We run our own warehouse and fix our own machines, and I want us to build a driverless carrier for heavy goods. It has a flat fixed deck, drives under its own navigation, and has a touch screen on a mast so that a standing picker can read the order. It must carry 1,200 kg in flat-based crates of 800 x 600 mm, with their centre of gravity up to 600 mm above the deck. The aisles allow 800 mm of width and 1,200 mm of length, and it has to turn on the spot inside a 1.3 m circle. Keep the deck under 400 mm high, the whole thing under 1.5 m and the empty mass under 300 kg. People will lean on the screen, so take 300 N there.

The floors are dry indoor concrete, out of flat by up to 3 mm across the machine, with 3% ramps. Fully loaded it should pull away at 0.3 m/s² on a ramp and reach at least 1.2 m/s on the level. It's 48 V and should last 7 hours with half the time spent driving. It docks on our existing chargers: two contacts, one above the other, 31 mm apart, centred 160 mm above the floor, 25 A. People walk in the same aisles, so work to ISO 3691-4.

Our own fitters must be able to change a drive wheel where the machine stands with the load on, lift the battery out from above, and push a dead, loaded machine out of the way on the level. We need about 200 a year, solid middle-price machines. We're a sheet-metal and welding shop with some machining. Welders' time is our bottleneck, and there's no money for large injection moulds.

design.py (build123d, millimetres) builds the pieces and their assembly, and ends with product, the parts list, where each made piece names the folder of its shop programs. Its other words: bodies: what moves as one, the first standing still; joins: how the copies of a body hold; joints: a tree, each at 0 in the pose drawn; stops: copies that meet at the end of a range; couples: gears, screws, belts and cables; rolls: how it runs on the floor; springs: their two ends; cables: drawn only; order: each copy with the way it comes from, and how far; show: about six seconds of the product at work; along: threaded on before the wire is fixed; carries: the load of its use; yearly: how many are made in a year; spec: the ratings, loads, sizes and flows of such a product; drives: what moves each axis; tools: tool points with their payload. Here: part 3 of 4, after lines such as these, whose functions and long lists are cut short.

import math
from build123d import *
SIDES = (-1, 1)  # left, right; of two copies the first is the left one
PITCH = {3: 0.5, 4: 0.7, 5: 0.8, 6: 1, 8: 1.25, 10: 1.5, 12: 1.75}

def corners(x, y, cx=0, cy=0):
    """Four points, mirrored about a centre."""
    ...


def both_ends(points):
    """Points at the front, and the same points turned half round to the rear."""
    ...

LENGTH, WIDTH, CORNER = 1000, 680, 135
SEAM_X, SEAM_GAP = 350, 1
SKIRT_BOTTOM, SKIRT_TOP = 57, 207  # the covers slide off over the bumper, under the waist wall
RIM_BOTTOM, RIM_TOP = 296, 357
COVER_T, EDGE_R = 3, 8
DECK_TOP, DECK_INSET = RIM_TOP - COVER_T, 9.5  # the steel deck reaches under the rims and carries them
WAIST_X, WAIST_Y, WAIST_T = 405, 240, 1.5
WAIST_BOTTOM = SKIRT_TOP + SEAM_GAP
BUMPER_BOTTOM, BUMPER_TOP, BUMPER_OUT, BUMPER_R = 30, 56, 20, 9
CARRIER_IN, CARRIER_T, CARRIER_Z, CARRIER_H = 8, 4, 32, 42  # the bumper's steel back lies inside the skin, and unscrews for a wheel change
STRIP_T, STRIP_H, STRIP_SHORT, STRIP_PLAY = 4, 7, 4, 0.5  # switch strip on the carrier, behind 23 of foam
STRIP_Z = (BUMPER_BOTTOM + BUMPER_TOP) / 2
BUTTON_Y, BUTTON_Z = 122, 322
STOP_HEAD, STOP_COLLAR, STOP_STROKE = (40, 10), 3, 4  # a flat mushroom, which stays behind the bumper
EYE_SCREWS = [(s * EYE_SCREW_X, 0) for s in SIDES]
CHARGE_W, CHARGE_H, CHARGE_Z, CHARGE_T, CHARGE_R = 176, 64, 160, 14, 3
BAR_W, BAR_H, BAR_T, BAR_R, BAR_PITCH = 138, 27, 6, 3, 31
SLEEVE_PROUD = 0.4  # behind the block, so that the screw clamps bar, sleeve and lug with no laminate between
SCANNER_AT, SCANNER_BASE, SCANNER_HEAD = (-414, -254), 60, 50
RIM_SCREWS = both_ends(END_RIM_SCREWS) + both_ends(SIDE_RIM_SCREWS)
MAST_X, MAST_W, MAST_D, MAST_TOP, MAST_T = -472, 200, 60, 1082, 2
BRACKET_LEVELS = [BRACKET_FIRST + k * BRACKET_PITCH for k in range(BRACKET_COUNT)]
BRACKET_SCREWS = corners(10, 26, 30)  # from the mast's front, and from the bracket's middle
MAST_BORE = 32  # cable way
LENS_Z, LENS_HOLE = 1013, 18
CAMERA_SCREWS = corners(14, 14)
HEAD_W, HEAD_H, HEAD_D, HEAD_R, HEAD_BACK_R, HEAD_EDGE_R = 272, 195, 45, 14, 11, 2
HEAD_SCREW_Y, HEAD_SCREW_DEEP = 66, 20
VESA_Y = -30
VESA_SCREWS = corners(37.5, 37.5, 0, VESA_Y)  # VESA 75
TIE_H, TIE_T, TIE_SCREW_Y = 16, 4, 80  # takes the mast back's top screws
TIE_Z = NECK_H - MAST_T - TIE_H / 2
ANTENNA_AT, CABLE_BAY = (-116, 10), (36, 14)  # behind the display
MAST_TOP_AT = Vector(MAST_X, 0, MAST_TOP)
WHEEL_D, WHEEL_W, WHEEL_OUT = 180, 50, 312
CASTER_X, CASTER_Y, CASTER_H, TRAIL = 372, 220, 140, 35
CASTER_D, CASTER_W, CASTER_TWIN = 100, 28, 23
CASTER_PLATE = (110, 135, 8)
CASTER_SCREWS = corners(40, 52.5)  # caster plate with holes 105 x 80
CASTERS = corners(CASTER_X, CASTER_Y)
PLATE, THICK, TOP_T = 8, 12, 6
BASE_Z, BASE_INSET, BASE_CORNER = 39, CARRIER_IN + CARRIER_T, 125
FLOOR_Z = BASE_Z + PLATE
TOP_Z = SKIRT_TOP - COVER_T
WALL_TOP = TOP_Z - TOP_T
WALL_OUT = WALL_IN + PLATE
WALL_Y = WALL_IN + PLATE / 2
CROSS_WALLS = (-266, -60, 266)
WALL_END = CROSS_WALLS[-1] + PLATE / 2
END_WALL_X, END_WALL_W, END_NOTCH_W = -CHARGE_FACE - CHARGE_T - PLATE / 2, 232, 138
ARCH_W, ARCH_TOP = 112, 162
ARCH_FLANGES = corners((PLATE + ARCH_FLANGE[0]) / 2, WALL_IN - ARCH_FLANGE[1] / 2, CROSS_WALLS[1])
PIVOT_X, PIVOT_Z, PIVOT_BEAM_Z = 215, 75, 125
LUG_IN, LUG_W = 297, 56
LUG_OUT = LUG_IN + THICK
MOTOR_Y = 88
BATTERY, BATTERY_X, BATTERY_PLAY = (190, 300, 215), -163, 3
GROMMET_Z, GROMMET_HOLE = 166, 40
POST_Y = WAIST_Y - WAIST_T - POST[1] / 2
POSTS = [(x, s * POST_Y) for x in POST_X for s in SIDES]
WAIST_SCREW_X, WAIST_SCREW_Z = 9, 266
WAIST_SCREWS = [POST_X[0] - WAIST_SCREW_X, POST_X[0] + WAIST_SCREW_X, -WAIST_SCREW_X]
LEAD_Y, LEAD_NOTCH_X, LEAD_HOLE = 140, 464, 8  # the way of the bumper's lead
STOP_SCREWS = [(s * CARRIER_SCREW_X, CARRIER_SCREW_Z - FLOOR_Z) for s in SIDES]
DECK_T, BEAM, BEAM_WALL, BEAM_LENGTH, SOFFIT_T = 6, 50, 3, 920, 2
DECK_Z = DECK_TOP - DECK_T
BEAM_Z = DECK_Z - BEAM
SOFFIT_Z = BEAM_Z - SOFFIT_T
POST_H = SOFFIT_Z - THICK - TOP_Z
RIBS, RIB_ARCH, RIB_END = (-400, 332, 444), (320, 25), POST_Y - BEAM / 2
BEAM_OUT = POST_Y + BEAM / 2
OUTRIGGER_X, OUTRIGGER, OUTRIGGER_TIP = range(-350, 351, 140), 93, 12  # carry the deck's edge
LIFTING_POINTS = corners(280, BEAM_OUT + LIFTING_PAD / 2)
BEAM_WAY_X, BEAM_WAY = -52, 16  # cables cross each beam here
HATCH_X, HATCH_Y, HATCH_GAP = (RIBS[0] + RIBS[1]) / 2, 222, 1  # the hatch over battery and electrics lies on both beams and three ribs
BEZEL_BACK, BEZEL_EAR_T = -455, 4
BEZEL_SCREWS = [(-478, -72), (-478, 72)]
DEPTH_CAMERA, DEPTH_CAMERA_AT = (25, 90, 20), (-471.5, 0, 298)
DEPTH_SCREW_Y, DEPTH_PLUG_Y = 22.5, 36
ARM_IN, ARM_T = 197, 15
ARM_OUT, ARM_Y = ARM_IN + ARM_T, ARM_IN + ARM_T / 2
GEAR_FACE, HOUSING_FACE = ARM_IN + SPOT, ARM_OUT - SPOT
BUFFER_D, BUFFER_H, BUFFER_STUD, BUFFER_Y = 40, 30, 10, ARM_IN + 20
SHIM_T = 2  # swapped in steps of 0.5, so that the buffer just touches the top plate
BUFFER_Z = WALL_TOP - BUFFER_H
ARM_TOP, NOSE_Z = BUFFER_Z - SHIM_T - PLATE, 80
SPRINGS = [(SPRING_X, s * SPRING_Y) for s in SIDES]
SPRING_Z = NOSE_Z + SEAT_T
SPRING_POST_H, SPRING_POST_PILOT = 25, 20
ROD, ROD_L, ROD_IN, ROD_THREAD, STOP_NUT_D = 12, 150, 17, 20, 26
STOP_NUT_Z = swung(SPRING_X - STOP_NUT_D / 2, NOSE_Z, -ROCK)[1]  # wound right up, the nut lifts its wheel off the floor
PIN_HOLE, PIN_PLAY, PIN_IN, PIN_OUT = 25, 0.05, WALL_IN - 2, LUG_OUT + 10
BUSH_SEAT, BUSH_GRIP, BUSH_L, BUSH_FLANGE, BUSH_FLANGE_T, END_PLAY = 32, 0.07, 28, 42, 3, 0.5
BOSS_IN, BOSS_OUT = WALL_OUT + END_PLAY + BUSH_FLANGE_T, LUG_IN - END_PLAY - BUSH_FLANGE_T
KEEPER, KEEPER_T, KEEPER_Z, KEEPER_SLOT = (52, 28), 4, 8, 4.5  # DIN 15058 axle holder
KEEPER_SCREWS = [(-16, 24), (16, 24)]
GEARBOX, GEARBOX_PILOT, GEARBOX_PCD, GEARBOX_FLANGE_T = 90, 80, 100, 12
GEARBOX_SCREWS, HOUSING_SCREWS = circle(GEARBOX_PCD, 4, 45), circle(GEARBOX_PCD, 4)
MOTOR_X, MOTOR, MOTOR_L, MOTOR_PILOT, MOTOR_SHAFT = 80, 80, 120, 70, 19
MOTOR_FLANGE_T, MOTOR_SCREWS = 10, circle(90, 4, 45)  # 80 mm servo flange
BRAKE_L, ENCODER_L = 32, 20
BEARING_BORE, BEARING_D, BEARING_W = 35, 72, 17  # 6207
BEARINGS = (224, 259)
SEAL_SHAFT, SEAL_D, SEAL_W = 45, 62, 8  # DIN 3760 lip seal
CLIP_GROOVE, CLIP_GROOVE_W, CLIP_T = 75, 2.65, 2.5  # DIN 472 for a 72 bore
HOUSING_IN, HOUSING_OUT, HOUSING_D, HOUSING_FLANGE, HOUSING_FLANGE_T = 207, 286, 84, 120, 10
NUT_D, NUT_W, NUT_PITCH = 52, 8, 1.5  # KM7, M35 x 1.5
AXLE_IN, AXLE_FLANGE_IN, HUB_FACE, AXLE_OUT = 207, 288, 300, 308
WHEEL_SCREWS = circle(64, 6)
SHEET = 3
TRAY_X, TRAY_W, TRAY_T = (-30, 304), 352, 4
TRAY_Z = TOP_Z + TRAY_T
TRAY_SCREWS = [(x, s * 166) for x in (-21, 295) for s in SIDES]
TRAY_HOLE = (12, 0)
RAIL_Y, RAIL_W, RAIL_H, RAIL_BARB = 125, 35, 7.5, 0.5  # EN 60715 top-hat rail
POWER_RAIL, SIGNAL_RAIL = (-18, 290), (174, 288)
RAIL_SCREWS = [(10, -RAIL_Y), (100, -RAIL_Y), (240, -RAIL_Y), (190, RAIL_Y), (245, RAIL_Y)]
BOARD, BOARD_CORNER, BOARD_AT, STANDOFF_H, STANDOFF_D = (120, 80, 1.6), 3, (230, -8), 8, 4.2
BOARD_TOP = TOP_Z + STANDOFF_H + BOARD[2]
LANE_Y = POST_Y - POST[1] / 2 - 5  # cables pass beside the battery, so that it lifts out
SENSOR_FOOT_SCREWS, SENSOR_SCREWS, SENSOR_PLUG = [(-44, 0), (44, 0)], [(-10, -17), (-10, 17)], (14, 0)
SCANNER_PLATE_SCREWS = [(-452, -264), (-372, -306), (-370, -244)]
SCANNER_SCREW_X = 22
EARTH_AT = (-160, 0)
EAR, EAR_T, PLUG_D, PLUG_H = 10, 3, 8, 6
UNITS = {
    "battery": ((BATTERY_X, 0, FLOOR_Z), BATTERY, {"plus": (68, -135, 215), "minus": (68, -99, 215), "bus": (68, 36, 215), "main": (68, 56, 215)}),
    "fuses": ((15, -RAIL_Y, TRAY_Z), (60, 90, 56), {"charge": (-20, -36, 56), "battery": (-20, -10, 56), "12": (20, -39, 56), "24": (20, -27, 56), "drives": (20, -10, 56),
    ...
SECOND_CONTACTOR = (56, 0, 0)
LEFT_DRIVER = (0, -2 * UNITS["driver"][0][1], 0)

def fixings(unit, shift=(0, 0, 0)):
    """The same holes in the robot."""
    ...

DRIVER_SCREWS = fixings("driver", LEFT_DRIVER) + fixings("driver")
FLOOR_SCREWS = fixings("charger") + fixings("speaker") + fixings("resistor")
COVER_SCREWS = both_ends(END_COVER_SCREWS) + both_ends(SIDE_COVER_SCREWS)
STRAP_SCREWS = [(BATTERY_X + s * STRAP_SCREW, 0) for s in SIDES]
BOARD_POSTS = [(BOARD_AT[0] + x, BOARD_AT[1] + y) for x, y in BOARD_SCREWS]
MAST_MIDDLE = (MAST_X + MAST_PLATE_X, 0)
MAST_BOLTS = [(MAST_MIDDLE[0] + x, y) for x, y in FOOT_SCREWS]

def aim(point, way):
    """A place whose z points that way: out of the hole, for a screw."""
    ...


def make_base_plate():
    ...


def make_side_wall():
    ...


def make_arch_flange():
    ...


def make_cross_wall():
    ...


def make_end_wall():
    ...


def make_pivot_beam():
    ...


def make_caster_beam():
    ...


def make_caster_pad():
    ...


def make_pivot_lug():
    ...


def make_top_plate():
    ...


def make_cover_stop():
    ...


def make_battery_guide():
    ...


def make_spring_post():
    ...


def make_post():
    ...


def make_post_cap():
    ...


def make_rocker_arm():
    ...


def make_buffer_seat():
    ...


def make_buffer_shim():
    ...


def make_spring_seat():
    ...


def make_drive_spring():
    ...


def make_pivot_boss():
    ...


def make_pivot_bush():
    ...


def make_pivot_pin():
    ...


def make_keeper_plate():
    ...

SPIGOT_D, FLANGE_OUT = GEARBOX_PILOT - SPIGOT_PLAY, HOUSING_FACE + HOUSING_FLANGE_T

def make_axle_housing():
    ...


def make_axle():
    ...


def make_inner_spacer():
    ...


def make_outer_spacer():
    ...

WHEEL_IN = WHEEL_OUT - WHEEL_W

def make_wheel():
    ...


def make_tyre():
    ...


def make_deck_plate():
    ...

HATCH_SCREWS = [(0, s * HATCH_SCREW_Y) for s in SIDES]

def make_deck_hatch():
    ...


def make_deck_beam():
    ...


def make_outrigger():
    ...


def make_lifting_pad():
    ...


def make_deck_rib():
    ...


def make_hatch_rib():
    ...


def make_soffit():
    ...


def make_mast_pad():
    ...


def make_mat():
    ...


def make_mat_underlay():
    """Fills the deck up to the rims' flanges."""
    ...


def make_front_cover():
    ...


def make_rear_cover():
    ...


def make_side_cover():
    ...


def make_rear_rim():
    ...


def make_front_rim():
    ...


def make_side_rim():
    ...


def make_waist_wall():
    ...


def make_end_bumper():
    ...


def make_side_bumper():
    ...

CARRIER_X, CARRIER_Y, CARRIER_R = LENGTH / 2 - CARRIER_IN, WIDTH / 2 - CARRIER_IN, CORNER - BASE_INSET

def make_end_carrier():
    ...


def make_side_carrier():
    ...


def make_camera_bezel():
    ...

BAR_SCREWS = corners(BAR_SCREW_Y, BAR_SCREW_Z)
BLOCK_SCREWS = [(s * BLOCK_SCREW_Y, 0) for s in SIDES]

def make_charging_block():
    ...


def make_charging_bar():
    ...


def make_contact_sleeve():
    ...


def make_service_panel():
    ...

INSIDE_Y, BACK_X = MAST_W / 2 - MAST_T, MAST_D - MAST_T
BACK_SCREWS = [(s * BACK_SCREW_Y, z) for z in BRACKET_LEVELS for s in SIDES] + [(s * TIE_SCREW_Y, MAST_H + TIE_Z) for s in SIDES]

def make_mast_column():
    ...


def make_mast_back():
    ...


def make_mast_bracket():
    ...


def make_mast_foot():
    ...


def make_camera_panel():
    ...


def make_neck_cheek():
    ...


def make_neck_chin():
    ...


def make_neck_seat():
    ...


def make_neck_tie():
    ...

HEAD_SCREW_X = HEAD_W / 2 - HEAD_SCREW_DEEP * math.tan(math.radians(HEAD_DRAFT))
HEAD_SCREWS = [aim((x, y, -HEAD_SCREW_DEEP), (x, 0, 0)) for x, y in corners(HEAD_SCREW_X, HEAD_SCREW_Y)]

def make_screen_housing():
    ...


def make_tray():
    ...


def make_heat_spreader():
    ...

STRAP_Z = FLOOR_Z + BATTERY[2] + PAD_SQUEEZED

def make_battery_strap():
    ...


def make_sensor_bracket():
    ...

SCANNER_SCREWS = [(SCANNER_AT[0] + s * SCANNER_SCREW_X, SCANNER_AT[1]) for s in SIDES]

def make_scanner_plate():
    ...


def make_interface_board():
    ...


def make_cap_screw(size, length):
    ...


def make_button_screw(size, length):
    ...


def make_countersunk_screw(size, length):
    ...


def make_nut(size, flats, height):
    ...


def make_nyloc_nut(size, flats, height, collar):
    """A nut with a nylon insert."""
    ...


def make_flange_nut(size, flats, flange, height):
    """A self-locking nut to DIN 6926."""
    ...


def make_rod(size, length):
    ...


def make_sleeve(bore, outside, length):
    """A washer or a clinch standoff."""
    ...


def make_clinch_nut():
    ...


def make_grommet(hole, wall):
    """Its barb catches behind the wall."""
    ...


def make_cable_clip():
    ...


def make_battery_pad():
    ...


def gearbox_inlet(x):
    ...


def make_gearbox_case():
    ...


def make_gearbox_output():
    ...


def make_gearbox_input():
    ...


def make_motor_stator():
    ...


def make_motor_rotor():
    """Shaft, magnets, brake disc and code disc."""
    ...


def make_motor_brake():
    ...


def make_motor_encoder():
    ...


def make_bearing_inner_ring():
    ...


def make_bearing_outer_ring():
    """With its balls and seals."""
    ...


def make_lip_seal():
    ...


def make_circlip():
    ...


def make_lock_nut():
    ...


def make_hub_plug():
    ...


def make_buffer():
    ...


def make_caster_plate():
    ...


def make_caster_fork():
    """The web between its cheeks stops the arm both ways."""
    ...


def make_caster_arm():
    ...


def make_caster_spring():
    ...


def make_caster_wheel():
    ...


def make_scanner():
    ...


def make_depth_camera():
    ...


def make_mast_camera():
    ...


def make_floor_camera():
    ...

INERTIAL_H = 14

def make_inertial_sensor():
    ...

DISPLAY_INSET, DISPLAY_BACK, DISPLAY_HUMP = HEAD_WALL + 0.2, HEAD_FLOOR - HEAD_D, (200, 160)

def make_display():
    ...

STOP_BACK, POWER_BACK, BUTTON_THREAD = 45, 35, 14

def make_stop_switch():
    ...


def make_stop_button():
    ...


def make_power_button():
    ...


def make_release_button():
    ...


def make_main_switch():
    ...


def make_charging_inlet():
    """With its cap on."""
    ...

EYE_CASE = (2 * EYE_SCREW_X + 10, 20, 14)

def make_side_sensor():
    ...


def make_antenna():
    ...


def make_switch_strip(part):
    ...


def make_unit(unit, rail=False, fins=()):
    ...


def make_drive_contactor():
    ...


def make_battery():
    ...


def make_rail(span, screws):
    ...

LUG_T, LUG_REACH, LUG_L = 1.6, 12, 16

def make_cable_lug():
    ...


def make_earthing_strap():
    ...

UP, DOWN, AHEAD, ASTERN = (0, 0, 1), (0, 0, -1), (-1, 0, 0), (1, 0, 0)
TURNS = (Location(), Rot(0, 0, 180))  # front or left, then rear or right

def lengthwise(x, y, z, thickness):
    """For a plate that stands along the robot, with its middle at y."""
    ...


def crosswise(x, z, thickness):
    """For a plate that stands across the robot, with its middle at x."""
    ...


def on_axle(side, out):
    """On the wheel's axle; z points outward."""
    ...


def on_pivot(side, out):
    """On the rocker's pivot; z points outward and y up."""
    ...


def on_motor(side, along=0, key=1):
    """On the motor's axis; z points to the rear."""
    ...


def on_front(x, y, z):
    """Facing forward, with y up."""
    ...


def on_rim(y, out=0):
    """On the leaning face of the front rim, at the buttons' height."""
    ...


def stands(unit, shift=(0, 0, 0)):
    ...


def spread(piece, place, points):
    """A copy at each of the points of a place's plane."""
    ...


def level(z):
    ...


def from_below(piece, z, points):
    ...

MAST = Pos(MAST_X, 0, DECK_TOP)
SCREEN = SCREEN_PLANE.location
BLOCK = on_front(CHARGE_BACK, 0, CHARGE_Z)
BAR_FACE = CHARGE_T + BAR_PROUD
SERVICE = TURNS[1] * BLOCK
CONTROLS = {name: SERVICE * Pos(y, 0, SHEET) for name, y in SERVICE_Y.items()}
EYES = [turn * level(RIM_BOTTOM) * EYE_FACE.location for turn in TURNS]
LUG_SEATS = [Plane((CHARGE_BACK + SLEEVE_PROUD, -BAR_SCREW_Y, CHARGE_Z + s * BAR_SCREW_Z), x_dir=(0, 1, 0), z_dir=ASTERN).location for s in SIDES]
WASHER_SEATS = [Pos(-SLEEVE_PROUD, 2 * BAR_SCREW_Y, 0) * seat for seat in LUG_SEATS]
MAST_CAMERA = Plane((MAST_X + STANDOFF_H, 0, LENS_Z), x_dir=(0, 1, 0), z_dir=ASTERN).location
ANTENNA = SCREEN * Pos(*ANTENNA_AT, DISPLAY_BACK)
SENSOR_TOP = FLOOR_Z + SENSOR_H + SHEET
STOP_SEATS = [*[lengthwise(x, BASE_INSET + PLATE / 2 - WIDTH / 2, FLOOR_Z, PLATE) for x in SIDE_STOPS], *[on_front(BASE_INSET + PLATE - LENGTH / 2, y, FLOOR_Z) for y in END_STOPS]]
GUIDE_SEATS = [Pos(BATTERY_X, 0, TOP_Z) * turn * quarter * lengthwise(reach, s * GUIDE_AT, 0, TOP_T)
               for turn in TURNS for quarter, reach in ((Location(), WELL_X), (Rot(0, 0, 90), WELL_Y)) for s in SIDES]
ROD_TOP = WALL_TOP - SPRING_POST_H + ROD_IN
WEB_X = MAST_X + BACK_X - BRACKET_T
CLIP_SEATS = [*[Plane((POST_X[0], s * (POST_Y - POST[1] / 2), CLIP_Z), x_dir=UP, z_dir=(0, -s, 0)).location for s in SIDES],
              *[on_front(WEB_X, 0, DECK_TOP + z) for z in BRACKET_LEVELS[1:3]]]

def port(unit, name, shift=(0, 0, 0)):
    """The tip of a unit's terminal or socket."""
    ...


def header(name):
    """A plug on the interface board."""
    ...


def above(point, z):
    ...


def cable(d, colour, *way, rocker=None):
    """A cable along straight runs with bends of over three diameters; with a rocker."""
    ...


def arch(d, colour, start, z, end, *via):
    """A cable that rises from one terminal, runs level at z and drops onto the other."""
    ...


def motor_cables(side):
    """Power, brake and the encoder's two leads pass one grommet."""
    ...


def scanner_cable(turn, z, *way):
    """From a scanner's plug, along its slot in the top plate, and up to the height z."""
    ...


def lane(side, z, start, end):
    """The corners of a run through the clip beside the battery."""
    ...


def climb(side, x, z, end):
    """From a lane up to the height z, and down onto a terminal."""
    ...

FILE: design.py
def from_socket(d, colour, name, x, *way):
    """A cable from the deck socket, along the right lane to x."""
    start = port("socket", name)
    return cable(d, colour, start, (x, LANE_Y, start.Z), *way)


def up_mast(x, y, lane_y, top):
    """Up through the mast's foot at x and y, and through the clips to the height top."""
    return (x, y, 490), (WEB_X - 5.5, lane_y, 580), (WEB_X - 5.5, lane_y, top)


def from_plug(d, colour, name, z, *way):
    start = port("plug", name)
    return cable(d, colour, start, above(start, z), *way)


def across(d, colour, start, end, *via):
    """A cable between two sockets that face each other over the tray."""
    return cable(d, colour, start, start + Vector(0, 24, 0), *via, end - Vector(0, 24, 0), end)


def from_service(d, colour, name, across, z, *way):
    """From the back of a control on the service panel, under the caster beam and up to the height z."""
    start = (CONTROLS[name] * Pos(across, 0, -STOP_BACK)).position
    return cable(d, colour, start, start - Vector(24, 0, 0), (390, start.Y, 140), (345, start.Y, 140), (345, start.Y, z), *way)


def through_beam(side, y, z):
    """Along the inside of a deck beam at y, and through its sleeve at z."""
    return (-90, side * y, z), (BEAM_WAY_X, side * y, z), (BEAM_WAY_X, side * (BEAM_OUT + 22), z)


def to_eye(side):
    end = (EYES[side > 0] * level(-COVER_T - EYE_CASE[2] - PLUG_H)).position
    return end - Vector(0, side * 24, 0), end


def behind_display(x, z):
    """In the display's cable bay, z from the housing's floor."""
    return (SCREEN * Pos(x, VESA_Y, DISPLAY_BACK + z)).position


RUN = 294  # height of the power wiring
STRIP_Y, BEAM_MIDDLE = CARRIER_Y + STRIP_T / 2, BEAM_Z + BEAM / 2
STOP_TERMINALS = [(turn * on_rim(-BUTTON_Y, -STOP_BACK)).position for turn in TURNS]
MINUS_LUG, PLUS_LUG = ((seat * Pos(LUG_REACH, 0, LUG_L)).position for seat in LUG_SEATS)
POWER_CABLES = [
    arch(7, "red", port("battery", "plus"), RUN, port("fuses", "battery")),
    arch(7, "black", port("battery", "minus"), RUN, port("minus", "battery")),
    arch(7, "red", port("fuses", "drives"), RUN, port("contactor", "in")),
    arch(7, "red", port("contactor", "left"), RUN, port("contactor", "in", SECOND_CONTACTOR)),
    arch(3, "red", port("contactor", "right"), RUN - 12, port("precharge", "in")),
    arch(3, "red", port("precharge", "out"), RUN - 12, port("contactor", "tap", SECOND_CONTACTOR)),
    arch(6.5, "red", port("contactor", "left", SECOND_CONTACTOR), RUN, port("driver", "plus", LEFT_DRIVER), (305, -105)),
    arch(6.5, "red", port("contactor", "right", SECOND_CONTACTOR), RUN, port("driver", "plus"), (308, -88), (308, 0)),
    arch(6.5, "black", port("minus", "left"), RUN + 8, port("driver", "minus", LEFT_DRIVER), (305, -115)),
    arch(6.5, "black", port("minus", "right"), RUN + 8, port("driver", "minus"), (298, -97), (298, 14)),
    arch(7, "orange", port("resistor", "in"), 120, port("driver", "chopper"), (280, 0)),
    *[arch(3, "red", port("fuses", volts), RUN - 4, port(f"{volts} V", "plus")) for volts in ("24", "12")],
    *[arch(3, "black", port("minus", volts), RUN - 10, port(f"{volts} V", "minus")) for volts in ("24", "12")],
    from_service(5, "red", "inlet", 5, 311, (300, -52, 311), (80, -52, 311), above(port("fuses", "inlet"), 311), port("fuses", "inlet")),
    from_service(5, "black", "inlet", -5, 311, (300, -62, 311), (90, -62, 311), above(port("minus", "inlet"), 311), port("minus", "inlet")),
    from_service(4, "red", "main", 0, 311, above(port("battery", "main"), 311), port("battery", "main")),
    cable(5.5, "red", PLUS_LUG, PLUS_LUG + Vector(24, 0, 0), (-405, -62, 132), above(port("charger", "in"), 132), port("charger", "in")),
    cable(5.5, "red", port("charger", "out"), above(port("charger", "out"), 258), *lane(-1, 258, -280, -45), *climb(-1, -45, RUN, port("fuses", "charge"))),
    cable(5.5, "black", MINUS_LUG, MINUS_LUG + Vector(24, 0, 0), (-405, -38, 120), (-345, -38, 120), (-345, -38, 248), *lane(-1, 248, -290, 20), *climb(-1, 20, 303, port("minus", "charge"))),
    across(4, "grey", port("24 V", "safety"), port("safety", "supply")),
    cable(3, "grey", port("24 V", "board"), port("24 V", "board") + Vector(0, 10, 0), above(header("supply"), 239), header("supply")),
    across(4, "grey", port("12 V", "out"), port("computer", "supply"), (240, -20, 262), (160, -4, 262)),
    *[lead for side in SIDES for lead in motor_cables(side)],
]
SAFETY_CABLES = [
    across(3, "yellow", port("contactor", "coil"), port("safety", "first")),
    across(3, "yellow", port("contactor", "coil", SECOND_CONTACTOR), port("safety", "second")),
    across(3, "yellow", port("precharge", "coil"), port("safety", "precharge"), (135, 14, 240)),
    cable(4, "yellow", port("safety", "brakes"), (209, 50, 239), (217, 25, 239), above(header("brake supply"), 239), header("brake supply")),
    from_service(4, "grey", "release", 0, 228, above(header("release"), 228), header("release")),
    arch(4, "yellow", port("safety", "left"), 284, port("driver", "enable", LEFT_DRIVER)),
    arch(4, "yellow", port("safety", "right"), 290, port("driver", "enable")),
    scanner_cable(TURNS[0], 270, (-274, -100, 270), *lane(1, 261, -274, -62), *climb(1, -62, 293, port("safety", "front"))),
    scanner_cable(TURNS[1], 287, above(port("safety", "rear"), 287), port("safety", "rear")),
    cable(3, "yellow", (CARRIER_X, LEAD_Y, STRIP_Z), (470, LEAD_Y, STRIP_Z), (470, LEAD_Y, 125), (440, 110, 125), (334, 110, 125),
          (334, 110, 281), above(port("safety", "bumper"), 281), port("safety", "bumper")),
    *[cable(3, "yellow", (i * (SEAM_X - STRIP_SHORT), j * STRIP_Y, STRIP_Z), (i * (SEAM_X + STRIP_SHORT), j * STRIP_Y, STRIP_Z)) for i, j in corners(1, 1)],
    from_socket(4, "yellow", "stop", 160, *climb(1, 160, 299, port("safety", "stop"))),
    from_plug(4, "yellow", "stop", 317, (-297, -30, 317), (-385, -BUTTON_Y, 317), STOP_TERMINALS[0] - Vector(0, 0, 4)),
    from_plug(4, "yellow", "rear stop", BEAM_MIDDLE - 2, (-270, 167, BEAM_MIDDLE - 2), *through_beam(1, 167, BEAM_MIDDLE - 2), (-20, 280, 301), (430, 280, 301), (468, 235, 301),
              (468, 165, BUTTON_Z), (468, BUTTON_Y + 10, BUTTON_Z)),
]
SIGNAL_CABLES = [
    cable(3, "grey", port("charger", "coil"), above(port("charger", "coil"), 238), (-276, -75, 238), *lane(-1, 238, -276, -50), (-50, -48, 272), (200, -48, 272),
          above(header("charge"), 272), header("charge")),
    arch(4, "purple", port("battery", "bus"), 282, header("battery"), (60, 8)),
    cable(4, "purple", port("computer", "bus"), (55, 25, 231), above(header("computer"), 231), header("computer")),
    arch(4, "purple", header("drivers"), 245, port("driver", "bus", LEFT_DRIVER)),
    arch(4, "purple", port("driver", "link", LEFT_DRIVER), 115, port("driver", "link")),
    cable(4, "blue", port("computer", "safety"), (85, 28, 243), (85, 28, 288), above(port("safety", "computer"), 288), port("safety", "computer")),
    cable(4, "blue", port("computer", "radio"), (100, 28, 243), (100, 28, 274), (235, 38, 274), (262, 55, 255), port("radio", "computer")),
    cable(4, "blue", port("computer", "camera"), (*SENSOR_PLUG, 237), (*SENSOR_PLUG, SENSOR_TOP + PLUG_H)),
    cable(3, "grey", (-10, 0, SENSOR_TOP + INERTIAL_H + PLUG_H), (-10, 0, 150), (3, 0, 185), (3, 0, 233), (24, -16, 233), (205, 5, 233), above(header("inertial"), 233), header("inertial")),
    cable(3, "grey", port("speaker", "in"), above(port("speaker", "in"), 253), (-276, 100, 253), *lane(1, 253, -276, -44), (-44, 65, 253), (-24, 65, 238), port("computer", "speaker")),
    from_socket(8, "black", "computer", -50, (-50, 95, 238), port("computer", "deck")),
    from_socket(3, "grey", "button", -30, (-30, LANE_Y, 267), (150, 45, 267), above(header("button"), 267), header("button")),
    from_socket(3, "black", "antenna", 135, *climb(1, 135, 306, port("radio", "antenna"))),
    from_plug(3, "grey", "right eye", BEAM_MIDDLE + 5, (-270, 167, BEAM_MIDDLE + 5), *through_beam(1, 167, BEAM_MIDDLE + 2), *to_eye(1)),
    from_plug(3, "grey", "left eye", 300, (-284, 140, 300), (-284, -140, 300), (-255, -167, BEAM_MIDDLE), *through_beam(-1, 167, BEAM_MIDDLE), *to_eye(-1)),
    from_plug(3, "grey", "button", 319, on_rim(BUTTON_Y, -POWER_BACK - 70).position, on_rim(BUTTON_Y, -POWER_BACK).position),
    from_plug(4, "blue", "depth", 308, (-410, DEPTH_PLUG_Y, 308), (DEPTH_CAMERA_AT[0] + DEPTH_CAMERA[0] / 2, DEPTH_PLUG_Y, 308)),
    from_plug(4, "blue", "camera", 314, (-400, 9, 314), (-443, 9, 314), *up_mast(-443, 9, 2, LENS_Z), (MAST_CAMERA * Pos(0, 0, 1.6 + PLUG_H)).position),
    from_plug(7, "black", "screen", 310, (-360, -6, 310), (-443, -6, 310), *up_mast(-443, -6, -10, 1100), behind_display(0, -28), behind_display(0, CABLE_BAY[1])),
    from_plug(3, "black", "antenna", 320.5, (-410, 14, 320.5), (-434, 3, 320.5), *up_mast(-434, 3, 12, 1100), behind_display(-8, -26), behind_display(-8, 12),
              behind_display(ANTENNA_AT[0], 3), (ANTENNA * Pos(0, -21, 2.5)).position),
]


if __name__ == "__main__":
    side_wall, cross_wall, end_wall, pad, lug = make_side_wall(), make_cross_wall(), make_end_wall(), make_caster_pad(), make_pivot_lug()
    post, post_cap, arm, boss, bush, pin = make_post(), make_post_cap(), make_rocker_arm(), make_pivot_boss(), make_pivot_bush(), make_pivot_pin()
    keeper, housing, axle, wheel, tyre = make_keeper_plate(), make_axle_housing(), make_axle(), make_wheel(), make_tyre()
    inner_spacer, outer_spacer, inner_ring, outer_ring = make_inner_spacer(), make_outer_spacer(), make_bearing_inner_ring(), make_bearing_outer_ring()
    seal, circlip, lock_nut, hub_plug, buffer = make_lip_seal(), make_circlip(), make_lock_nut(), make_hub_plug(), make_buffer()
    gearbox, gear_output, gear_input = make_gearbox_case(), make_gearbox_output(), make_gearbox_input()
    stator, rotor, brake, encoder = make_motor_stator(), make_motor_rotor(), make_motor_brake(), make_motor_encoder()
    caster_plate, caster_fork, caster_wheel = make_caster_plate(), make_caster_fork(), make_caster_wheel()
    pivot_beam, caster_beam, guide, outrigger = make_pivot_beam(), make_caster_beam(), make_battery_guide(), make_outrigger()
    end_carrier, side_carrier, side_sensor, stop_switch, stop_button = make_end_carrier(), make_side_carrier(), make_side_sensor(), make_stop_switch(), make_stop_button()
    beam, rib, side_cover, side_rim, waist = make_deck_beam(), make_deck_rib(), make_side_cover(), make_side_rim(), make_waist_wall()
    end_bumper, side_bumper, end_strip, side_strip = make_end_bumper(), make_side_bumper(), make_switch_strip("end"), make_switch_strip("side")
    bracket, cheek = make_mast_bracket(), make_neck_cheek()
    scanner, scanner_plate, bar, cable_lug = make_scanner(), make_scanner_plate(), make_charging_bar(), make_cable_lug()
    contactor, driver = make_drive_contactor(), make_unit("driver", fins=[(30, 57, y) for y in range(-40, 41, 10)])
    grommet, clinch_nut, cable_clip, cover_stop = make_grommet(GROMMET_HOLE, PLATE), make_clinch_nut(), make_cable_clip(), make_cover_stop()
    beam_grommet = make_grommet(BEAM_WAY, BEAM)

    standoff, washer, nut, button_nut = make_sleeve(3, STANDOFF_D, STANDOFF_H), make_sleeve(6.4, 12, LUG_T), make_nyloc_nut(6, 10, 5.2, 1.8), make_nut(22, 27, 5)
    cap = {size: make_cap_screw(*size) for size in [(3, 8), (3, 12), (4, 8), (4, 12), (4, 16), (6, 12), (6, 20), (8, 20), (8, 30), (8, 35), (10, 20)]}
    button = {size: make_button_screw(*size) for size in [(3, 8), (4, 6), (4, 8), (4, 10), (5, 8), (5, 10), (6, 10), (6, 12)]}
    sunk = {size: make_countersunk_screw(*size) for size in [(3, 8), (3, 10), (5, 20), (6, 16), (6, 25), (8, 20)]}

    assembly = Compound(children=[
        level(BASE_Z) * make_base_plate(),  # Base plate-1
        *[lengthwise(0, s * WALL_Y, 0, PLATE) * side_wall for s in SIDES],  # Side wall
        *[crosswise(x, 0, PLATE) * cross_wall for x in CROSS_WALLS],  # Cross wall
        *spread(make_arch_flange(), level(ARCH_TOP), ARCH_FLANGES),  # Arch flange
        *[crosswise(s * END_WALL_X, 0, PLATE) * end_wall for s in SIDES],  # End wall
        *[turn * crosswise(s * PIVOT_X, 0, PLATE) * pivot_beam for turn, s in zip(TURNS[::-1], SIDES)],  # Pivot beam
        *[crosswise(s * CASTER_X, 0, PLATE) * caster_beam for s in SIDES],  # Caster beam
        *spread(pad, level(CASTER_H), CASTERS),  # Caster pad
        *[on_pivot(s, LUG_IN) * lug for s in SIDES],  # Pivot lug
        level(WALL_TOP) * make_top_plate(),  # Top plate-1
        *[turn * seat * cover_stop for turn in TURNS for seat in STOP_SEATS],  # Cover stop
        *[seat * guide for seat in GUIDE_SEATS],  # Battery guide
        *spread(make_spring_post(), level(WALL_TOP - SPRING_POST_H), SPRINGS),  # Spring post
        *[Pos(x, y, TOP_Z) * TURNS[y < 0] * post for x, y in POSTS],  # Post
        *spread(post_cap, level(TOP_Z + POST_H), POSTS),  # Post cap
        *[lengthwise(0, s * ARM_Y, 0, ARM_T) * arm for s in SIDES],  # Rocker arm
        *[on_pivot(s, BOSS_IN) * boss for s in SIDES],  # Pivot boss
        *[on_pivot(s, out) * Rot(turn, 0, 0) * bush for s in SIDES for out, turn in ((WALL_OUT + END_PLAY, 0), (LUG_IN - END_PLAY, 180))],  # Pivot bush
        *[on_pivot(s, PIN_IN) * pin for s in SIDES],  # Pivot pin
        *[on_pivot(s, LUG_OUT) * keeper for s in SIDES],  # Keeper plate
        *[copy for s in SIDES for copy in spread(cap[6, 12], on_pivot(s, LUG_OUT + KEEPER_T), KEEPER_SCREWS)],  # Keeper screw
        *spread(make_buffer_seat(), level(ARM_TOP), [(0, s * BUFFER_Y) for s in SIDES]),  # Buffer seat
        *spread(make_buffer_shim(), level(BUFFER_Z - SHIM_T), [(0, s * BUFFER_Y) for s in SIDES]),  # Buffer shim
        *[Pos(0, s * BUFFER_Y, BUFFER_Z) * buffer for s in SIDES],  # Buffer
        *spread(make_spring_seat(), level(NOSE_Z), SPRINGS),  # Spring seat
        *spread(make_drive_spring(), level(SPRING_Z), SPRINGS),  # Drive spring
        *spread(make_rod(ROD, ROD_L), level(ROD_TOP), SPRINGS),  # Stop rod
        *from_below(make_nut(ROD, 18, 6), WALL_TOP - SPRING_POST_H, SPRINGS),  # Rod nut
        *from_below(make_flange_nut(ROD, 18, STOP_NUT_D, 16), STOP_NUT_Z, SPRINGS),  # Stop nut
        *[on_axle(s, GEAR_FACE) * gearbox for s in SIDES],  # Gearbox case
        *[on_axle(s, GEAR_FACE) * gear_output for s in SIDES],  # Gearbox output
        *[on_motor(s, key=s) * gear_input for s in SIDES],  # Gearbox input
        *[on_motor(s) * stator for s in SIDES],  # Motor stator
        *[on_motor(s, key=s) * rotor for s in SIDES],  # Motor rotor
        *[on_motor(s, MOTOR_L) * brake for s in SIDES],  # Motor brake
        *[on_motor(s, MOTOR_L + BRAKE_L) * encoder for s in SIDES],  # Motor encoder
        *[copy for s in SIDES for copy in spread(cap[6, 20], on_motor(s, MOTOR_FLANGE_T), MOTOR_SCREWS)],  # Motor screw
        *[on_axle(s, HOUSING_IN) * housing for s in SIDES],  # Axle housing
        *[copy for s in SIDES for copy in spread(cap[8, 35], on_axle(s, FLANGE_OUT), GEARBOX_SCREWS)],  # Gearbox screw
        *[copy for s in SIDES for copy in spread(cap[8, 20], on_axle(s, FLANGE_OUT), HOUSING_SCREWS)],  # Housing screw
        *[on_axle(s, out) * inner_ring for s in SIDES for out in BEARINGS],  # Bearing inner ring
        *[on_axle(s, out) * outer_ring for s in SIDES for out in BEARINGS],  # Bearing outer ring
        *[on_axle(s, BEARINGS[0] + BEARING_W) * inner_spacer for s in SIDES],  # Inner spacer
        *[on_axle(s, BEARINGS[0] + BEARING_W) * outer_spacer for s in SIDES],  # Outer spacer
        *[on_axle(s, BEARINGS[0] - CLIP_T) * circlip for s in SIDES],  # Circlip
        *[on_axle(s, HOUSING_OUT - SEAL_W) * seal for s in SIDES],  # Lip seal
        *[on_axle(s, AXLE_IN) * axle for s in SIDES],  # Axle
        *[on_axle(s, BEARINGS[0] - NUT_W) * lock_nut for s in SIDES],  # Lock nut
        *[on_axle(s, AXLE_OUT) * hub_plug for s in SIDES],  # Hub plug
        *[on_axle(s, WHEEL_IN) * wheel for s in SIDES],  # Wheel
        *[on_axle(s, WHEEL_IN) * tyre for s in SIDES],  # Tyre
        *[copy for s in SIDES for copy in spread(sunk[8, 20], on_axle(s, WHEEL_OUT), WHEEL_SCREWS)],  # Wheel screw
        *spread(caster_plate, level(CASTER_H), CASTERS),  # Caster plate
        *spread(caster_fork, level(CASTER_H), CASTERS),  # Caster fork
        *spread(make_caster_arm(), level(CASTER_H), CASTERS),  # Caster arm
        *spread(make_caster_spring(), level(CASTER_H), CASTERS),  # Caster spring
        *[aim((x - TRAIL, y + s * CASTER_TWIN, CASTER_D / 2), (0, s, 0)) * caster_wheel for x, y in CASTERS for s in SIDES],  # Caster wheel
        *from_below(cap[10, 20], CASTER_H - CASTER_PLATE[2], [(x + u, y + v) for x, y in CASTERS for u, v in CASTER_SCREWS]),  # Caster screw
        Pos(*EARTH_AT, BASE_Z) * make_earthing_strap(),  # Earthing strap-1
        aim((*EARTH_AT, BASE_Z - 2), DOWN) * button[4, 8],  # Earthing screw-1
        *[aim((WALL_END, s * MOTOR_Y, GROMMET_Z), ASTERN) * grommet for s in SIDES],  # Grommet
        Pos(*TRAY_HOLE, TRAY_Z) * make_grommet(GROMMET_HOLE, TRAY_T),  # Tray grommet-1
        *[seat * cable_clip for seat in CLIP_SEATS],  # Cable clip
        level(FLOOR_Z) * make_sensor_bracket(),  # Sensor bracket-1
        level(SENSOR_TOP - SHEET) * make_floor_camera(),  # Floor camera-1
        Pos(SENSOR_SCREWS[0][0], 0, SENSOR_TOP) * make_inertial_sensor(),  # Inertial sensor-1
        *spread(cap[3, 12], level(SENSOR_TOP + EAR_T), SENSOR_SCREWS),  # Sensor screw
        *spread(clinch_nut, level(FLOOR_Z + SHEET), SENSOR_FOOT_SCREWS),  # Sensor bracket nut
        *from_below(cap[4, 16], BASE_Z, SENSOR_FOOT_SCREWS),  # Sensor bracket screw
        *spread(cap[4, 8], level(FLOOR_Z + EAR_T), FLOOR_SCREWS),  # Floor screw
        Pos(UNITS["driver"][0][0], 0, FLOOR_Z) * make_heat_spreader(),  # Heat spreader-1
        *[stands("driver", shift) * driver for shift in (LEFT_DRIVER, (0, 0, 0))],  # Servo driver
        *spread(cap[4, 12], level(FLOOR_Z + SHEET + EAR_T), DRIVER_SCREWS),  # Driver screw
        stands("charger") * make_unit("charger"),  # Charge contactor-1
        stands("speaker") * make_unit("speaker"),  # Speaker-1
        stands("resistor") * make_unit("resistor", fins=[(-70, 40, y) for y in range(-15, 16, 10)]),  # Brake resistor-1
        level(TOP_Z) * make_tray(),  # Tray-1
        *spread(button[4, 10], level(TRAY_Z), TRAY_SCREWS),  # Tray screw
        Pos(0, -RAIL_Y, TRAY_Z) * make_rail(POWER_RAIL, RAIL_SCREWS[:3]),  # Power rail-1
        Pos(0, RAIL_Y, TRAY_Z) * make_rail(SIGNAL_RAIL, RAIL_SCREWS[3:]),  # Signal rail-1
        *spread(button[4, 6], level(TRAY_Z + 1), RAIL_SCREWS),  # Rail screw
        stands("fuses") * make_unit("fuses", rail=True),  # Fuse block-1
        stands("minus") * make_unit("minus", rail=True),  # Minus block-1
        *[stands("contactor", shift) * contactor for shift in ((0, 0, 0), SECOND_CONTACTOR)],  # Drive contactor
        stands("precharge") * make_unit("precharge"),  # Precharge relay-1
        *spread(cap[4, 8], level(TRAY_Z + EAR_T), fixings("precharge")),  # Precharge screw
        stands("24 V") * make_unit("24 V", rail=True),  # Converter 24 V-1
        stands("12 V") * make_unit("12 V", rail=True),  # Converter 12 V-1
        stands("safety") * make_unit("safety", rail=True),  # Safety controller-1
        stands("radio") * make_unit("radio", rail=True),  # Radio-1
        stands("computer") * make_unit("computer", fins=[(-75, 75, y) for y in range(-45, 46, 10)]),  # Computer-1
        *spread(cap[4, 8], level(TRAY_Z + EAR_T), fixings("computer")),  # Computer screw
        *spread(standoff, level(TOP_Z), BOARD_POSTS),  # Board standoff
        Pos(*BOARD_AT, TOP_Z + STANDOFF_H) * make_interface_board(),  # Interface board-1
        *spread(button[3, 8], level(BOARD_TOP), BOARD_POSTS),  # Board screw
        stands("socket") * make_unit("socket"),  # Deck socket-1
        stands("plug") * make_unit("plug"),  # Deck plug-1
        *spread(button[4, 8], level(TOP_Z + EAR_T), fixings("socket")),  # Socket screw
        stands("battery") * make_battery(),  # Battery-1
        Pos(BATTERY_X, 0, TOP_Z) * make_battery_strap(),  # Battery strap-1
        Pos(BATTERY_X, 0, STRAP_Z) * make_battery_pad(),  # Battery pad-1
        *spread(button[6, 10], level(TOP_Z + SHEET), STRAP_SCREWS),  # Strap screw
        *[turn * level(TOP_Z) * scanner_plate for turn in TURNS],  # Scanner plate
        *[turn * Pos(*SCANNER_AT, TOP_Z + SHEET) * scanner for turn in TURNS],  # Scanner
        *from_below(sunk[3, 8], TOP_Z, both_ends(SCANNER_SCREWS)),  # Scanner screw
        *spread(button[4, 8], level(TOP_Z + SHEET), both_ends(SCANNER_PLATE_SCREWS)),  # Scanner plate screw
        level(SKIRT_BOTTOM) * make_front_cover(),  # Front cover-1
        TURNS[1] * level(SKIRT_BOTTOM) * make_rear_cover(),  # Rear cover-1
        *[turn * level(SKIRT_BOTTOM) * side_cover for turn in TURNS],  # Side cover
        *spread(button[4, 8], level(SKIRT_TOP), COVER_SCREWS),  # Cover screw
        BLOCK * make_charging_block(),  # Charging block-1
        *[BLOCK * Pos(0, s * BAR_PITCH / 2, BAR_FACE - BAR_T) * TURNS[s < 0] * bar for s in SIDES],  # Charging bar
        *spread(make_contact_sleeve(), BLOCK * level(-SLEEVE_PROUD), BAR_SCREWS[2:]),  # Contact sleeve
        *spread(sunk[6, 25], BLOCK * level(BAR_FACE), BAR_SCREWS),  # Bar screw
        *[seat * cable_lug for seat in LUG_SEATS],  # Cable lug
        *[seat * washer for seat in WASHER_SEATS],  # Bar washer
        *[seat * level(LUG_T) * Rot(0, 0, 30) * nut for seat in LUG_SEATS + WASHER_SEATS],  # Bar nut
        *spread(sunk[5, 20], BLOCK * level(CHARGE_T), BLOCK_SCREWS),  # Block screw
        SERVICE * make_service_panel(),  # Service panel-1
        CONTROLS["inlet"] * make_charging_inlet(),  # Charging inlet-1
        CONTROLS["release"] * make_release_button(),  # Release button-1
        CONTROLS["main"] * make_main_switch(),  # Main switch-1
        *[seat * level(-SHEET - 5) * button_nut for seat in CONTROLS.values()],  # Panel nut
        *spread(button[5, 10], SERVICE * level(SHEET), BLOCK_SCREWS),  # Panel screw
        *[turn * level(WAIST_BOTTOM) * waist for turn in TURNS],  # Waist wall
        *[turn * aim((x, s * WAIST_Y, WAIST_SCREW_Z), (0, s, 0)) * button[4, 6] for turn in TURNS for s in SIDES for x in WAIST_SCREWS],  # Waist screw
        *[turn * level(CARRIER_Z) * end_carrier for turn in TURNS],  # End carrier
        *[turn * lengthwise(0, CARRIER_T / 2 - CARRIER_Y, CARRIER_Z, CARRIER_T) * side_carrier for turn in TURNS],  # Side carrier
        *[copy for turn in TURNS for seat in STOP_SEATS for copy in spread(button[6, 12], turn * seat * level(PLATE + CARRIER_T), STOP_SCREWS)],  # Carrier screw
        *[turn * level(STRIP_Z - STRIP_H / 2) * end_strip for turn in TURNS],  # End switch strip
        *[turn * level(STRIP_Z - STRIP_H / 2) * side_strip for turn in TURNS],  # Side switch strip
        *[turn * level(BUMPER_BOTTOM) * end_bumper for turn in TURNS],  # End bumper
        *[turn * level(BUMPER_BOTTOM) * side_bumper for turn in TURNS],  # Side bumper
        level(DECK_Z) * make_deck_plate(),  # Deck plate-1
        Pos(*MAST_MIDDLE, DECK_Z - THICK) * make_mast_pad(),  # Mast pad-1
        *[Pos(0, s * POST_Y, BEAM_MIDDLE) * beam for s in SIDES],  # Deck beam
        *[turn * Pos(0, BEAM_OUT) * crosswise(x, BEAM_Z, DECK_T) * outrigger for turn in TURNS[::-1] for x in OUTRIGGER_X],  # Outrigger
        *spread(make_lifting_pad(), level(DECK_Z - THICK), LIFTING_POINTS),  # Lifting pad
        *[aim((BEAM_WAY_X, s * BEAM_OUT, BEAM_MIDDLE), (0, s, 0)) * beam_grommet for s in SIDES],  # Beam grommet
        *[crosswise(x, BEAM_Z, THICK) * rib for x in RIBS],  # Deck rib
        crosswise(HATCH_X, BEAM_Z, THICK) * make_hatch_rib(),  # Hatch rib-1
        Pos(HATCH_X, 0, DECK_Z) * make_deck_hatch(),  # Deck hatch-1
        *spread(sunk[6, 16], Pos(HATCH_X, 0, DECK_TOP), HATCH_SCREWS),  # Hatch screw
        level(SOFFIT_Z) * make_soffit(),  # Soffit-1
        *spread(cap[10, 20], level(BEAM_Z + BEAM_WALL), POSTS),  # Deck screw
        Pos(-LENGTH / 2, 0, RIM_BOTTOM) * make_camera_bezel(),  # Camera bezel-1
        Pos(DEPTH_CAMERA_AT) * make_depth_camera(),  # Depth camera-1
        *[aim((BEZEL_BACK, s * DEPTH_SCREW_Y, DEPTH_CAMERA_AT[2] + DEPTH_CAMERA[2] / 2), ASTERN) * cap[3, 8] for s in SIDES],  # Depth camera screw
        *spread(button[4, 8], level(BEAM_Z + BEZEL_EAR_T), BEZEL_SCREWS),  # Bezel screw
        *from_below(clinch_nut, SOFFIT_Z, BEZEL_SCREWS),  # Bezel nut
        level(RIM_BOTTOM) * make_front_rim(),  # Front rim-1
        TURNS[1] * level(RIM_BOTTOM) * make_rear_rim(),  # Rear rim-1
        *[turn * level(RIM_BOTTOM) * side_rim for turn in TURNS],  # Side rim
        *spread(sunk[3, 8], level(RIM_TOP), RIM_SCREWS),  # Rim screw
        *[turn * on_rim(-BUTTON_Y) * stop_switch for turn in TURNS],  # Stop switch
        *[turn * on_rim(-BUTTON_Y, STOP_COLLAR + STOP_STROKE) * stop_button for turn in TURNS],  # Stop button
        on_rim(BUTTON_Y) * make_power_button(),  # Power button-1
        *[turn * on_rim(s * BUTTON_Y, -COVER_T - 5) * button_nut for turn, s in ((TURNS[0], -1), (TURNS[0], 1), (TURNS[1], -1))],  # Button nut
        *[eye * level(-COVER_T) * side_sensor for eye in EYES],  # Side sensor
        *[copy for eye in EYES for copy in spread(button[3, 8], eye, EYE_SCREWS)],  # Side sensor screw
        level(DECK_TOP) * make_mat_underlay(),  # Mat underlay-1
        level(RIM_TOP) * make_mat(),  # Mat-1
        MAST * make_mast_column(),  # Mast column-1
        Pos(*MAST_MIDDLE, DECK_TOP) * make_mast_foot(),  # Mast foot-1
        *[lengthwise(MAST_X, s * (INSIDE_Y + MAST_T / 2), MAST_TOP, MAST_T) * cheek for s in SIDES],  # Neck cheek
        Pos(MAST_TOP_AT) * make_neck_chin(),  # Neck chin-1
        Pos(MAST_TOP_AT) * make_neck_seat(),  # Neck seat-1
        Pos(MAST_TOP_AT) * crosswise(BACK_X - TIE_T / 2, TIE_Z, TIE_T) * make_neck_tie(),  # Neck tie-1
        *spread(cap[8, 30], level(DECK_TOP + THICK), MAST_BOLTS),  # Mast screw
        Pos(*MAST_MIDDLE, DECK_TOP + THICK) * make_grommet(MAST_BORE, 2 * THICK + DECK_T),  # Mast grommet-1
        SCREEN * aim((0, VESA_Y, -HEAD_D - MAST_T), DOWN) * make_grommet(MAST_BORE, MAST_T),  # Neck grommet-1
        *spread(standoff, MAST_CAMERA * level(-STANDOFF_H), CAMERA_SCREWS),  # Camera standoff
        MAST_CAMERA * make_mast_camera(),  # Mast camera-1
        *spread(button[3, 8], MAST_CAMERA * level(1.6), CAMERA_SCREWS),  # Camera screw
        on_front(MAST_X, 0, MAST_TOP) * make_camera_panel(),  # Camera panel-1
        *[MAST * level(z) * bracket for z in BRACKET_LEVELS],  # Mast bracket
        *[MAST * aim((x, s * MAST_W / 2, z + up), (0, s, 0)) * button[5, 8] for s in SIDES for z in BRACKET_LEVELS for x, up in BRACKET_SCREWS],  # Bracket screw
        MAST * crosswise(BACK_X + MAST_T / 2, 0, MAST_T) * make_mast_back(),  # Mast back-1
        *[MAST * aim((MAST_D, y, z), ASTERN) * button[4, 8] for y, z in BACK_SCREWS],  # Back screw
        ANTENNA * make_antenna(),  # Antenna-1
        SCREEN * make_screen_housing(),  # Screen housing-1
        SCREEN * make_display(),  # Display-1
        *[SCREEN * seat * sunk[3, 10] for seat in HEAD_SCREWS],  # Housing side screw
        *[SCREEN * aim((x, y, -HEAD_D - MAST_T), DOWN) * cap[4, 12] for x, y in VESA_SCREWS],  # Display screw
    ])


# The product


def copies(name, *numbers):
    return [f"{name}-{k}" for k in numbers or (1,)]


def run(name, last, first=1):
    return copies(name, *range(first, last + 1))


def share(name, k, each):
    """The copies that belong to the k-th side or caster."""
    return run(name, k * each, (k - 1) * each + 1)


def put(names, way=None, travel=40):
    step = {"put": [names] if isinstance(names, str) else names}
    return {**step, "from": list(way), "travel": travel} if way else step


def group(name, steps, way, travel):
    """What is built aside, and then put in as one."""
    return [{"group": name, "steps": steps}, put(f"@{name}", way, travel)]


def joined(how, first, others):
    return [[first, other, how] for other in others]


def thread(size, start, way, depth, pitch=None, male=False):
    return {"male": male, "d": size, "pitch": pitch or PITCH[size], "from": list(Vector(start)), "to": list(Vector(start) + Vector(way) * depth)}


def made(material, finish, *names):
    return {name: {"folder": name.lower().replace(" ", "_"), "material": material, "finish": finish} for name in names}


def standard(size, *names, **more):
    return {name: {"bought": size, **more} for name in names}


def bought(name, finish, grams, **more):
    return {"bought": name, "finish": finish, "grams": grams, **more}


SIDE_NAMES = {1: "left", 2: "right"}
CASTER_NAMES = {1: "front left", 2: "front right", 3: "rear left", 4: "rear right"}
STEEL, FRAME_PAINT, WHITE = "mild steel S235", "black paint", "#ececf0 paint"
MOTOR_NAME = "brushless servo motor 48 V 1000 W 3000 rpm 3.2 N m, 80 flange, with 24 V 5 N m spring brake for stops of 1 kJ, and SIL 2 encoder with two outputs"
GEARBOX_NAME = "right-angle planetary gearbox 20:1, size 90, 120 N m rated, 190 N m peak, splined shaft"
CASTER_NAME = "spring-loaded twin-wheel swivel castor 100 mm, polyurethane, 600 kg, preload 350 N, 400 N/mm over 10 mm"
BEARING_NAME = "ball bearing 6207-2RS, 35 x 72 x 17"
STOP_NAME = "emergency stop button 22 mm, flat 40 mm mushroom, two break contacts, 24 V"
PLUG_NAME = "modular locking connector, power, signal and coax, 24 V 5 A"
PANEL_THREAD = [thread(22, (0, 0, 0), DOWN, BUTTON_THREAD, 1, male=True)]

PIECES = {
    **made(STEEL, FRAME_PAINT, "Base plate", "Side wall", "Cross wall", "End wall", "Pivot beam", "Caster beam", "Caster pad", "Pivot lug", "Top plate", "Post", "Post cap",
           "Cover stop", "Pivot boss", "Deck plate", "Deck hatch", "Mast pad", "Deck beam", "Deck rib", "Hatch rib", "Scanner plate", "Soffit", "Outrigger",
           "Arch flange", "Lifting pad", "Battery guide", "Spring post", "Spring seat", "Buffer seat", "End carrier", "Side carrier", "Service panel"),
    **made("structural steel S355", FRAME_PAINT, "Rocker arm"),
    **made(STEEL, "zinc steel", "Keeper plate", "Buffer shim", "Tray", "Battery strap", "Sensor bracket", "Mast bracket"),
    **made(STEEL, WHITE, "Mast column", "Mast back", "Mast foot", "Neck cheek", "Neck chin", "Neck seat", "Neck tie"),
    **made("steel DC01", WHITE, "Waist wall"),
    **made("hardened shaft steel", "steel", "Pivot pin"),
    **made("structural steel S355", "blackened steel", "Axle housing", "Inner spacer", "Outer spacer"),
    **made("alloy steel 42CrMo4", "blackened steel", "Axle"),
    **made("spring steel", "blackened steel", "Drive spring"),
    **made("phosphor bronze", "bronze", "Pivot bush"),
    **made("cast iron", "dark grey paint", "Wheel"),
    **made("TPU", "black rubber", "Tyre"),
    **made("aluminium 5052-H32", WHITE, "Side cover", "Side rim"),
    **made("aluminium 5052-H32", "aluminium", "Heat spreader"),
    **made("PC-ABS", "#ececf0 plastic", "Front cover", "Rear cover", "Front rim", "Rear rim"),
    **made("ABS", "#ececf0 plastic", "Screen housing"),
    **made("PA12", WHITE, "Camera bezel"),
    **made("acrylic", "#68686a plastic", "Camera panel"),
    **made("foam", "#1c1c1c rubber", "End bumper", "Side bumper"),  # skinned polyurethane foam; it closes the strip after some 3, and gives 15 more
    **made("rubber NBR", "#464444 rubber", "Mat", "Mat underlay"),
    **made("phenolic laminate", "#96705f plastic", "Charging block"),
    **made("copper", "copper", "Charging bar", "Contact sleeve"),
    **made("FR4", "green plastic", "Interface board"),
    "Motor stator": bought(MOTOR_NAME, "black paint", 2500),
    "Motor rotor": bought(MOTOR_NAME, "steel", 1000),
    "Motor brake": bought(MOTOR_NAME, "dark grey paint", 750),
    "Motor encoder": bought(MOTOR_NAME, "red plastic", 90),
    "Gearbox case": bought(GEARBOX_NAME, "aluminium", 4300, threads=[thread(8, p, DOWN, GEARBOX_FLANGE_T) for p in GEARBOX_SCREWS]
                           + [thread(6, gearbox_inlet(MOTOR_X).from_local_coords(p), AHEAD, 14) for p in MOTOR_SCREWS]),
    "Gearbox output": bought(GEARBOX_NAME, "steel", 1200),
    "Gearbox input": bought(GEARBOX_NAME, "steel", 300),
    "Bearing inner ring": bought(BEARING_NAME, "steel", 90),
    "Bearing outer ring": bought(BEARING_NAME, "steel", 200),
    "Lip seal": bought("shaft seal DIN 3760 45 x 62 x 8", "black rubber", 20, material="rubber NBR"),
    "Circlip": bought("internal circlip DIN 472 72 x 2.5", "blackened steel", 18, material="spring steel", flexible=True),
    "Lock nut": bought("self-locking bearing nut KM7 M35 x 1.5", "steel", 55, threads=[thread(BEARING_BORE, (0, 0, 0), UP, NUT_W, NUT_PITCH)]),
    "Hub plug": bought("push-in rubber plug 26", "black rubber", 3, material="rubber NBR"),
    "Buffer": bought("polyurethane buffer 40 x 30 with M8 stud, 450 N/mm", "black rubber", 65, material="TPU", threads=[thread(8, (0, 0, 0), DOWN, BUFFER_STUD, male=True)]),
    "Stop nut": bought("self-locking flange nut DIN 6926 M12", "zinc steel", 25, threads=[thread(ROD, (0, 0, 0), UP, 16)]),
    "Caster plate": bought(CASTER_NAME, "zinc steel", 1300),
    "Caster fork": bought(CASTER_NAME, "zinc steel", 900),
    "Caster arm": bought(CASTER_NAME, "zinc steel", 550),
    "Caster spring": bought(CASTER_NAME, "red rubber", 30, material="TPU"),
    "Caster wheel": bought(CASTER_NAME, "black rubber", 500),
    "Earthing strap": bought("conductive rubber earthing strap", "black rubber", 5, material="rubber NR"),
    "Grommet": bought("rubber grommet for a 40 hole in 8 plate", "black rubber", 7, material="rubber EPDM"),
    "Tray grommet": bought("rubber grommet for a 40 hole in 4 plate", "black rubber", 5, material="rubber EPDM"),
    "Mast grommet": bought("rubber sleeve grommet for a 32 hole, 30 long", "black rubber", 12, material="rubber EPDM"),
    "Beam grommet": bought("rubber sleeve grommet for a 16 hole, 50 long", "black rubber", 8, material="rubber EPDM"),
    "Neck grommet": bought("rubber grommet for a 32 hole in 2 sheet", "black rubber", 3, material="rubber EPDM"),
    "Cable clip": bought("self-adhesive flat cable clip 56 x 9", "grey plastic", 3, material="PA6"),
    "Battery pad": bought("self-adhesive foam strip 170 x 36 x 6", "black rubber", 5, material="foam"),
    "Battery": bought("LiFePO4 battery 48 V 40 Ah, 160 A for 10 s, with BMS protection, thermistors, shunt, wake input and a main contactor with remote loop", "blue paint", 24000),
    "Fuse block": bought("DIN rail fuse block 58 V, 80 A drives, 40 A and 30 A charge, 2 x 10 A", "dark grey plastic", 260),
    "Minus block": bought("DIN rail distribution block 125 A", "blue plastic", 150),
    "Drive contactor": bought("DC contactor 48 V 100 A, 24 V coil, with mirror contact", "grey plastic", 430),
    "Precharge relay": bought("precharge relay 48 V 10 A with 10 ohm 25 W resistor, 24 V coil", "dark grey plastic", 90),
    "Brake resistor": bought("brake resistor 1 ohm in an aluminium case, 1.5 kJ a stop", "aluminium", 380),
    "Charge contactor": bought("DC contactor 48 V 50 A, 24 V coil", "grey plastic", 250),
    "Converter 24 V": bought("DC/DC converter 48 V to 24 V 120 W", "aluminium", 400),
    "Converter 12 V": bought("DC/DC converter 48 V to 12 V 100 W", "aluminium", 360),
    "Safety controller": bought("two-channel safety controller 24 V 6 W, PL d, with speed monitor for two encoders and monitored relay outputs", "yellow plastic", 300),
    "Radio": bought("industrial Wi-Fi client, power over Ethernet, 5 W", "dark grey paint", 300),
    "Antenna": bought("self-adhesive Wi-Fi antenna", "black plastic", 3),
    "Computer": bought("fanless navigation computer 12 V 25 W", "dark grey paint", 1200),
    "Servo driver": bought("servo driver 48 V, 25 A rated, 75 A peak, 24 V logic supply, brake chopper, CANopen, safe torque off", "aluminium", 600),
    "Speaker": bought("boxed speaker 8 ohm 5 W", "black plastic", 110),
    "Deck socket": bought(PLUG_NAME, "grey plastic", 90),
    "Deck plug": bought(PLUG_NAME, "grey plastic", 90),
    "Power rail": bought("DIN rail 35 x 7.5, 308 long", "zinc steel", 105),
    "Signal rail": bought("DIN rail 35 x 7.5, 114 long", "zinc steel", 40),
    "Scanner": bought("safety laser scanner 270 degrees, 24 V 4 W", "#161618 plastic", 250, threads=[thread(3, (s * SCANNER_SCREW_X, 0, 0), UP, 7) for s in SIDES]),

    "Depth camera": bought("stereo depth camera, USB 5 V 2 W", "#1a1a1c plastic", 70,
                           threads=[thread(3, (DEPTH_CAMERA[0] / 2, s * DEPTH_SCREW_Y, DEPTH_CAMERA[2] / 2), AHEAD, 6) for s in SIDES]),
    "Mast camera": bought("camera module, USB 5 V 1 W", "#141416 plastic", 20),
    "Floor camera": bought("floor code camera with ring light, power over Ethernet, 3 W", "black paint", 160, threads=[thread(3, p, DOWN, 8) for p in SENSOR_SCREWS]),
    "Side sensor": bought("time-of-flight distance sensor 12 V 0.5 W", "#1a1a1c plastic", 25, threads=[thread(3, p, DOWN, 7) for p in EYE_SCREWS]),
    "Inertial sensor": bought("six-axis inertial sensor 3.3 V 0.1 W", "red paint", 20),
    "Display": bought("touch monitor 12 inch, 12 V 10 W, VESA 75", "#505052 plastic", 1100, threads=[thread(4, (x, y, DISPLAY_BACK), UP, 11) for x, y in VESA_SCREWS]
                      + [thread(3, (x, y, -HEAD_SCREW_DEEP), (-math.copysign(1, x), 0, 0), 8) for x, y in corners(HEAD_SCREW_X - DISPLAY_INSET, HEAD_SCREW_Y)]),
    "Stop switch": bought(STOP_NAME, "grey plastic", 35, threads=PANEL_THREAD),
    "Stop button": bought(STOP_NAME, "#dc3c0a plastic", 12),
    "Power button": bought("push button switch 22 mm, two make contacts, 24 V 2 A", "#9a9ca0 paint", 40, threads=PANEL_THREAD),
    "Release button": bought("latching push button switch 22 mm, three make contacts, 24 V 2 A", "yellow plastic", 50, threads=PANEL_THREAD),
    "Main switch": bought("lockable rotary switch 22 mm, two poles, 60 V 2 A", "red plastic", 50, threads=PANEL_THREAD),
    "Charging inlet": bought("charging socket for a 22 mm hole, two shrouded poles, 60 V 30 A, with cap", "black plastic", 45, threads=PANEL_THREAD),
    **{name: bought("panel nut M22 x 1", "steel", 8, threads=[thread(22, (0, 0, 0), UP, 5, 1)]) for name in ("Button nut", "Panel nut")},
    "End switch strip": bought("ribbon switch for safety edges 7 x 4, 24 V, 830 long", "yellow rubber", 40, material="TPE"),
    "Side switch strip": bought("ribbon switch for safety edges 7 x 4, 24 V, 690 long", "yellow rubber", 30, material="TPE"),
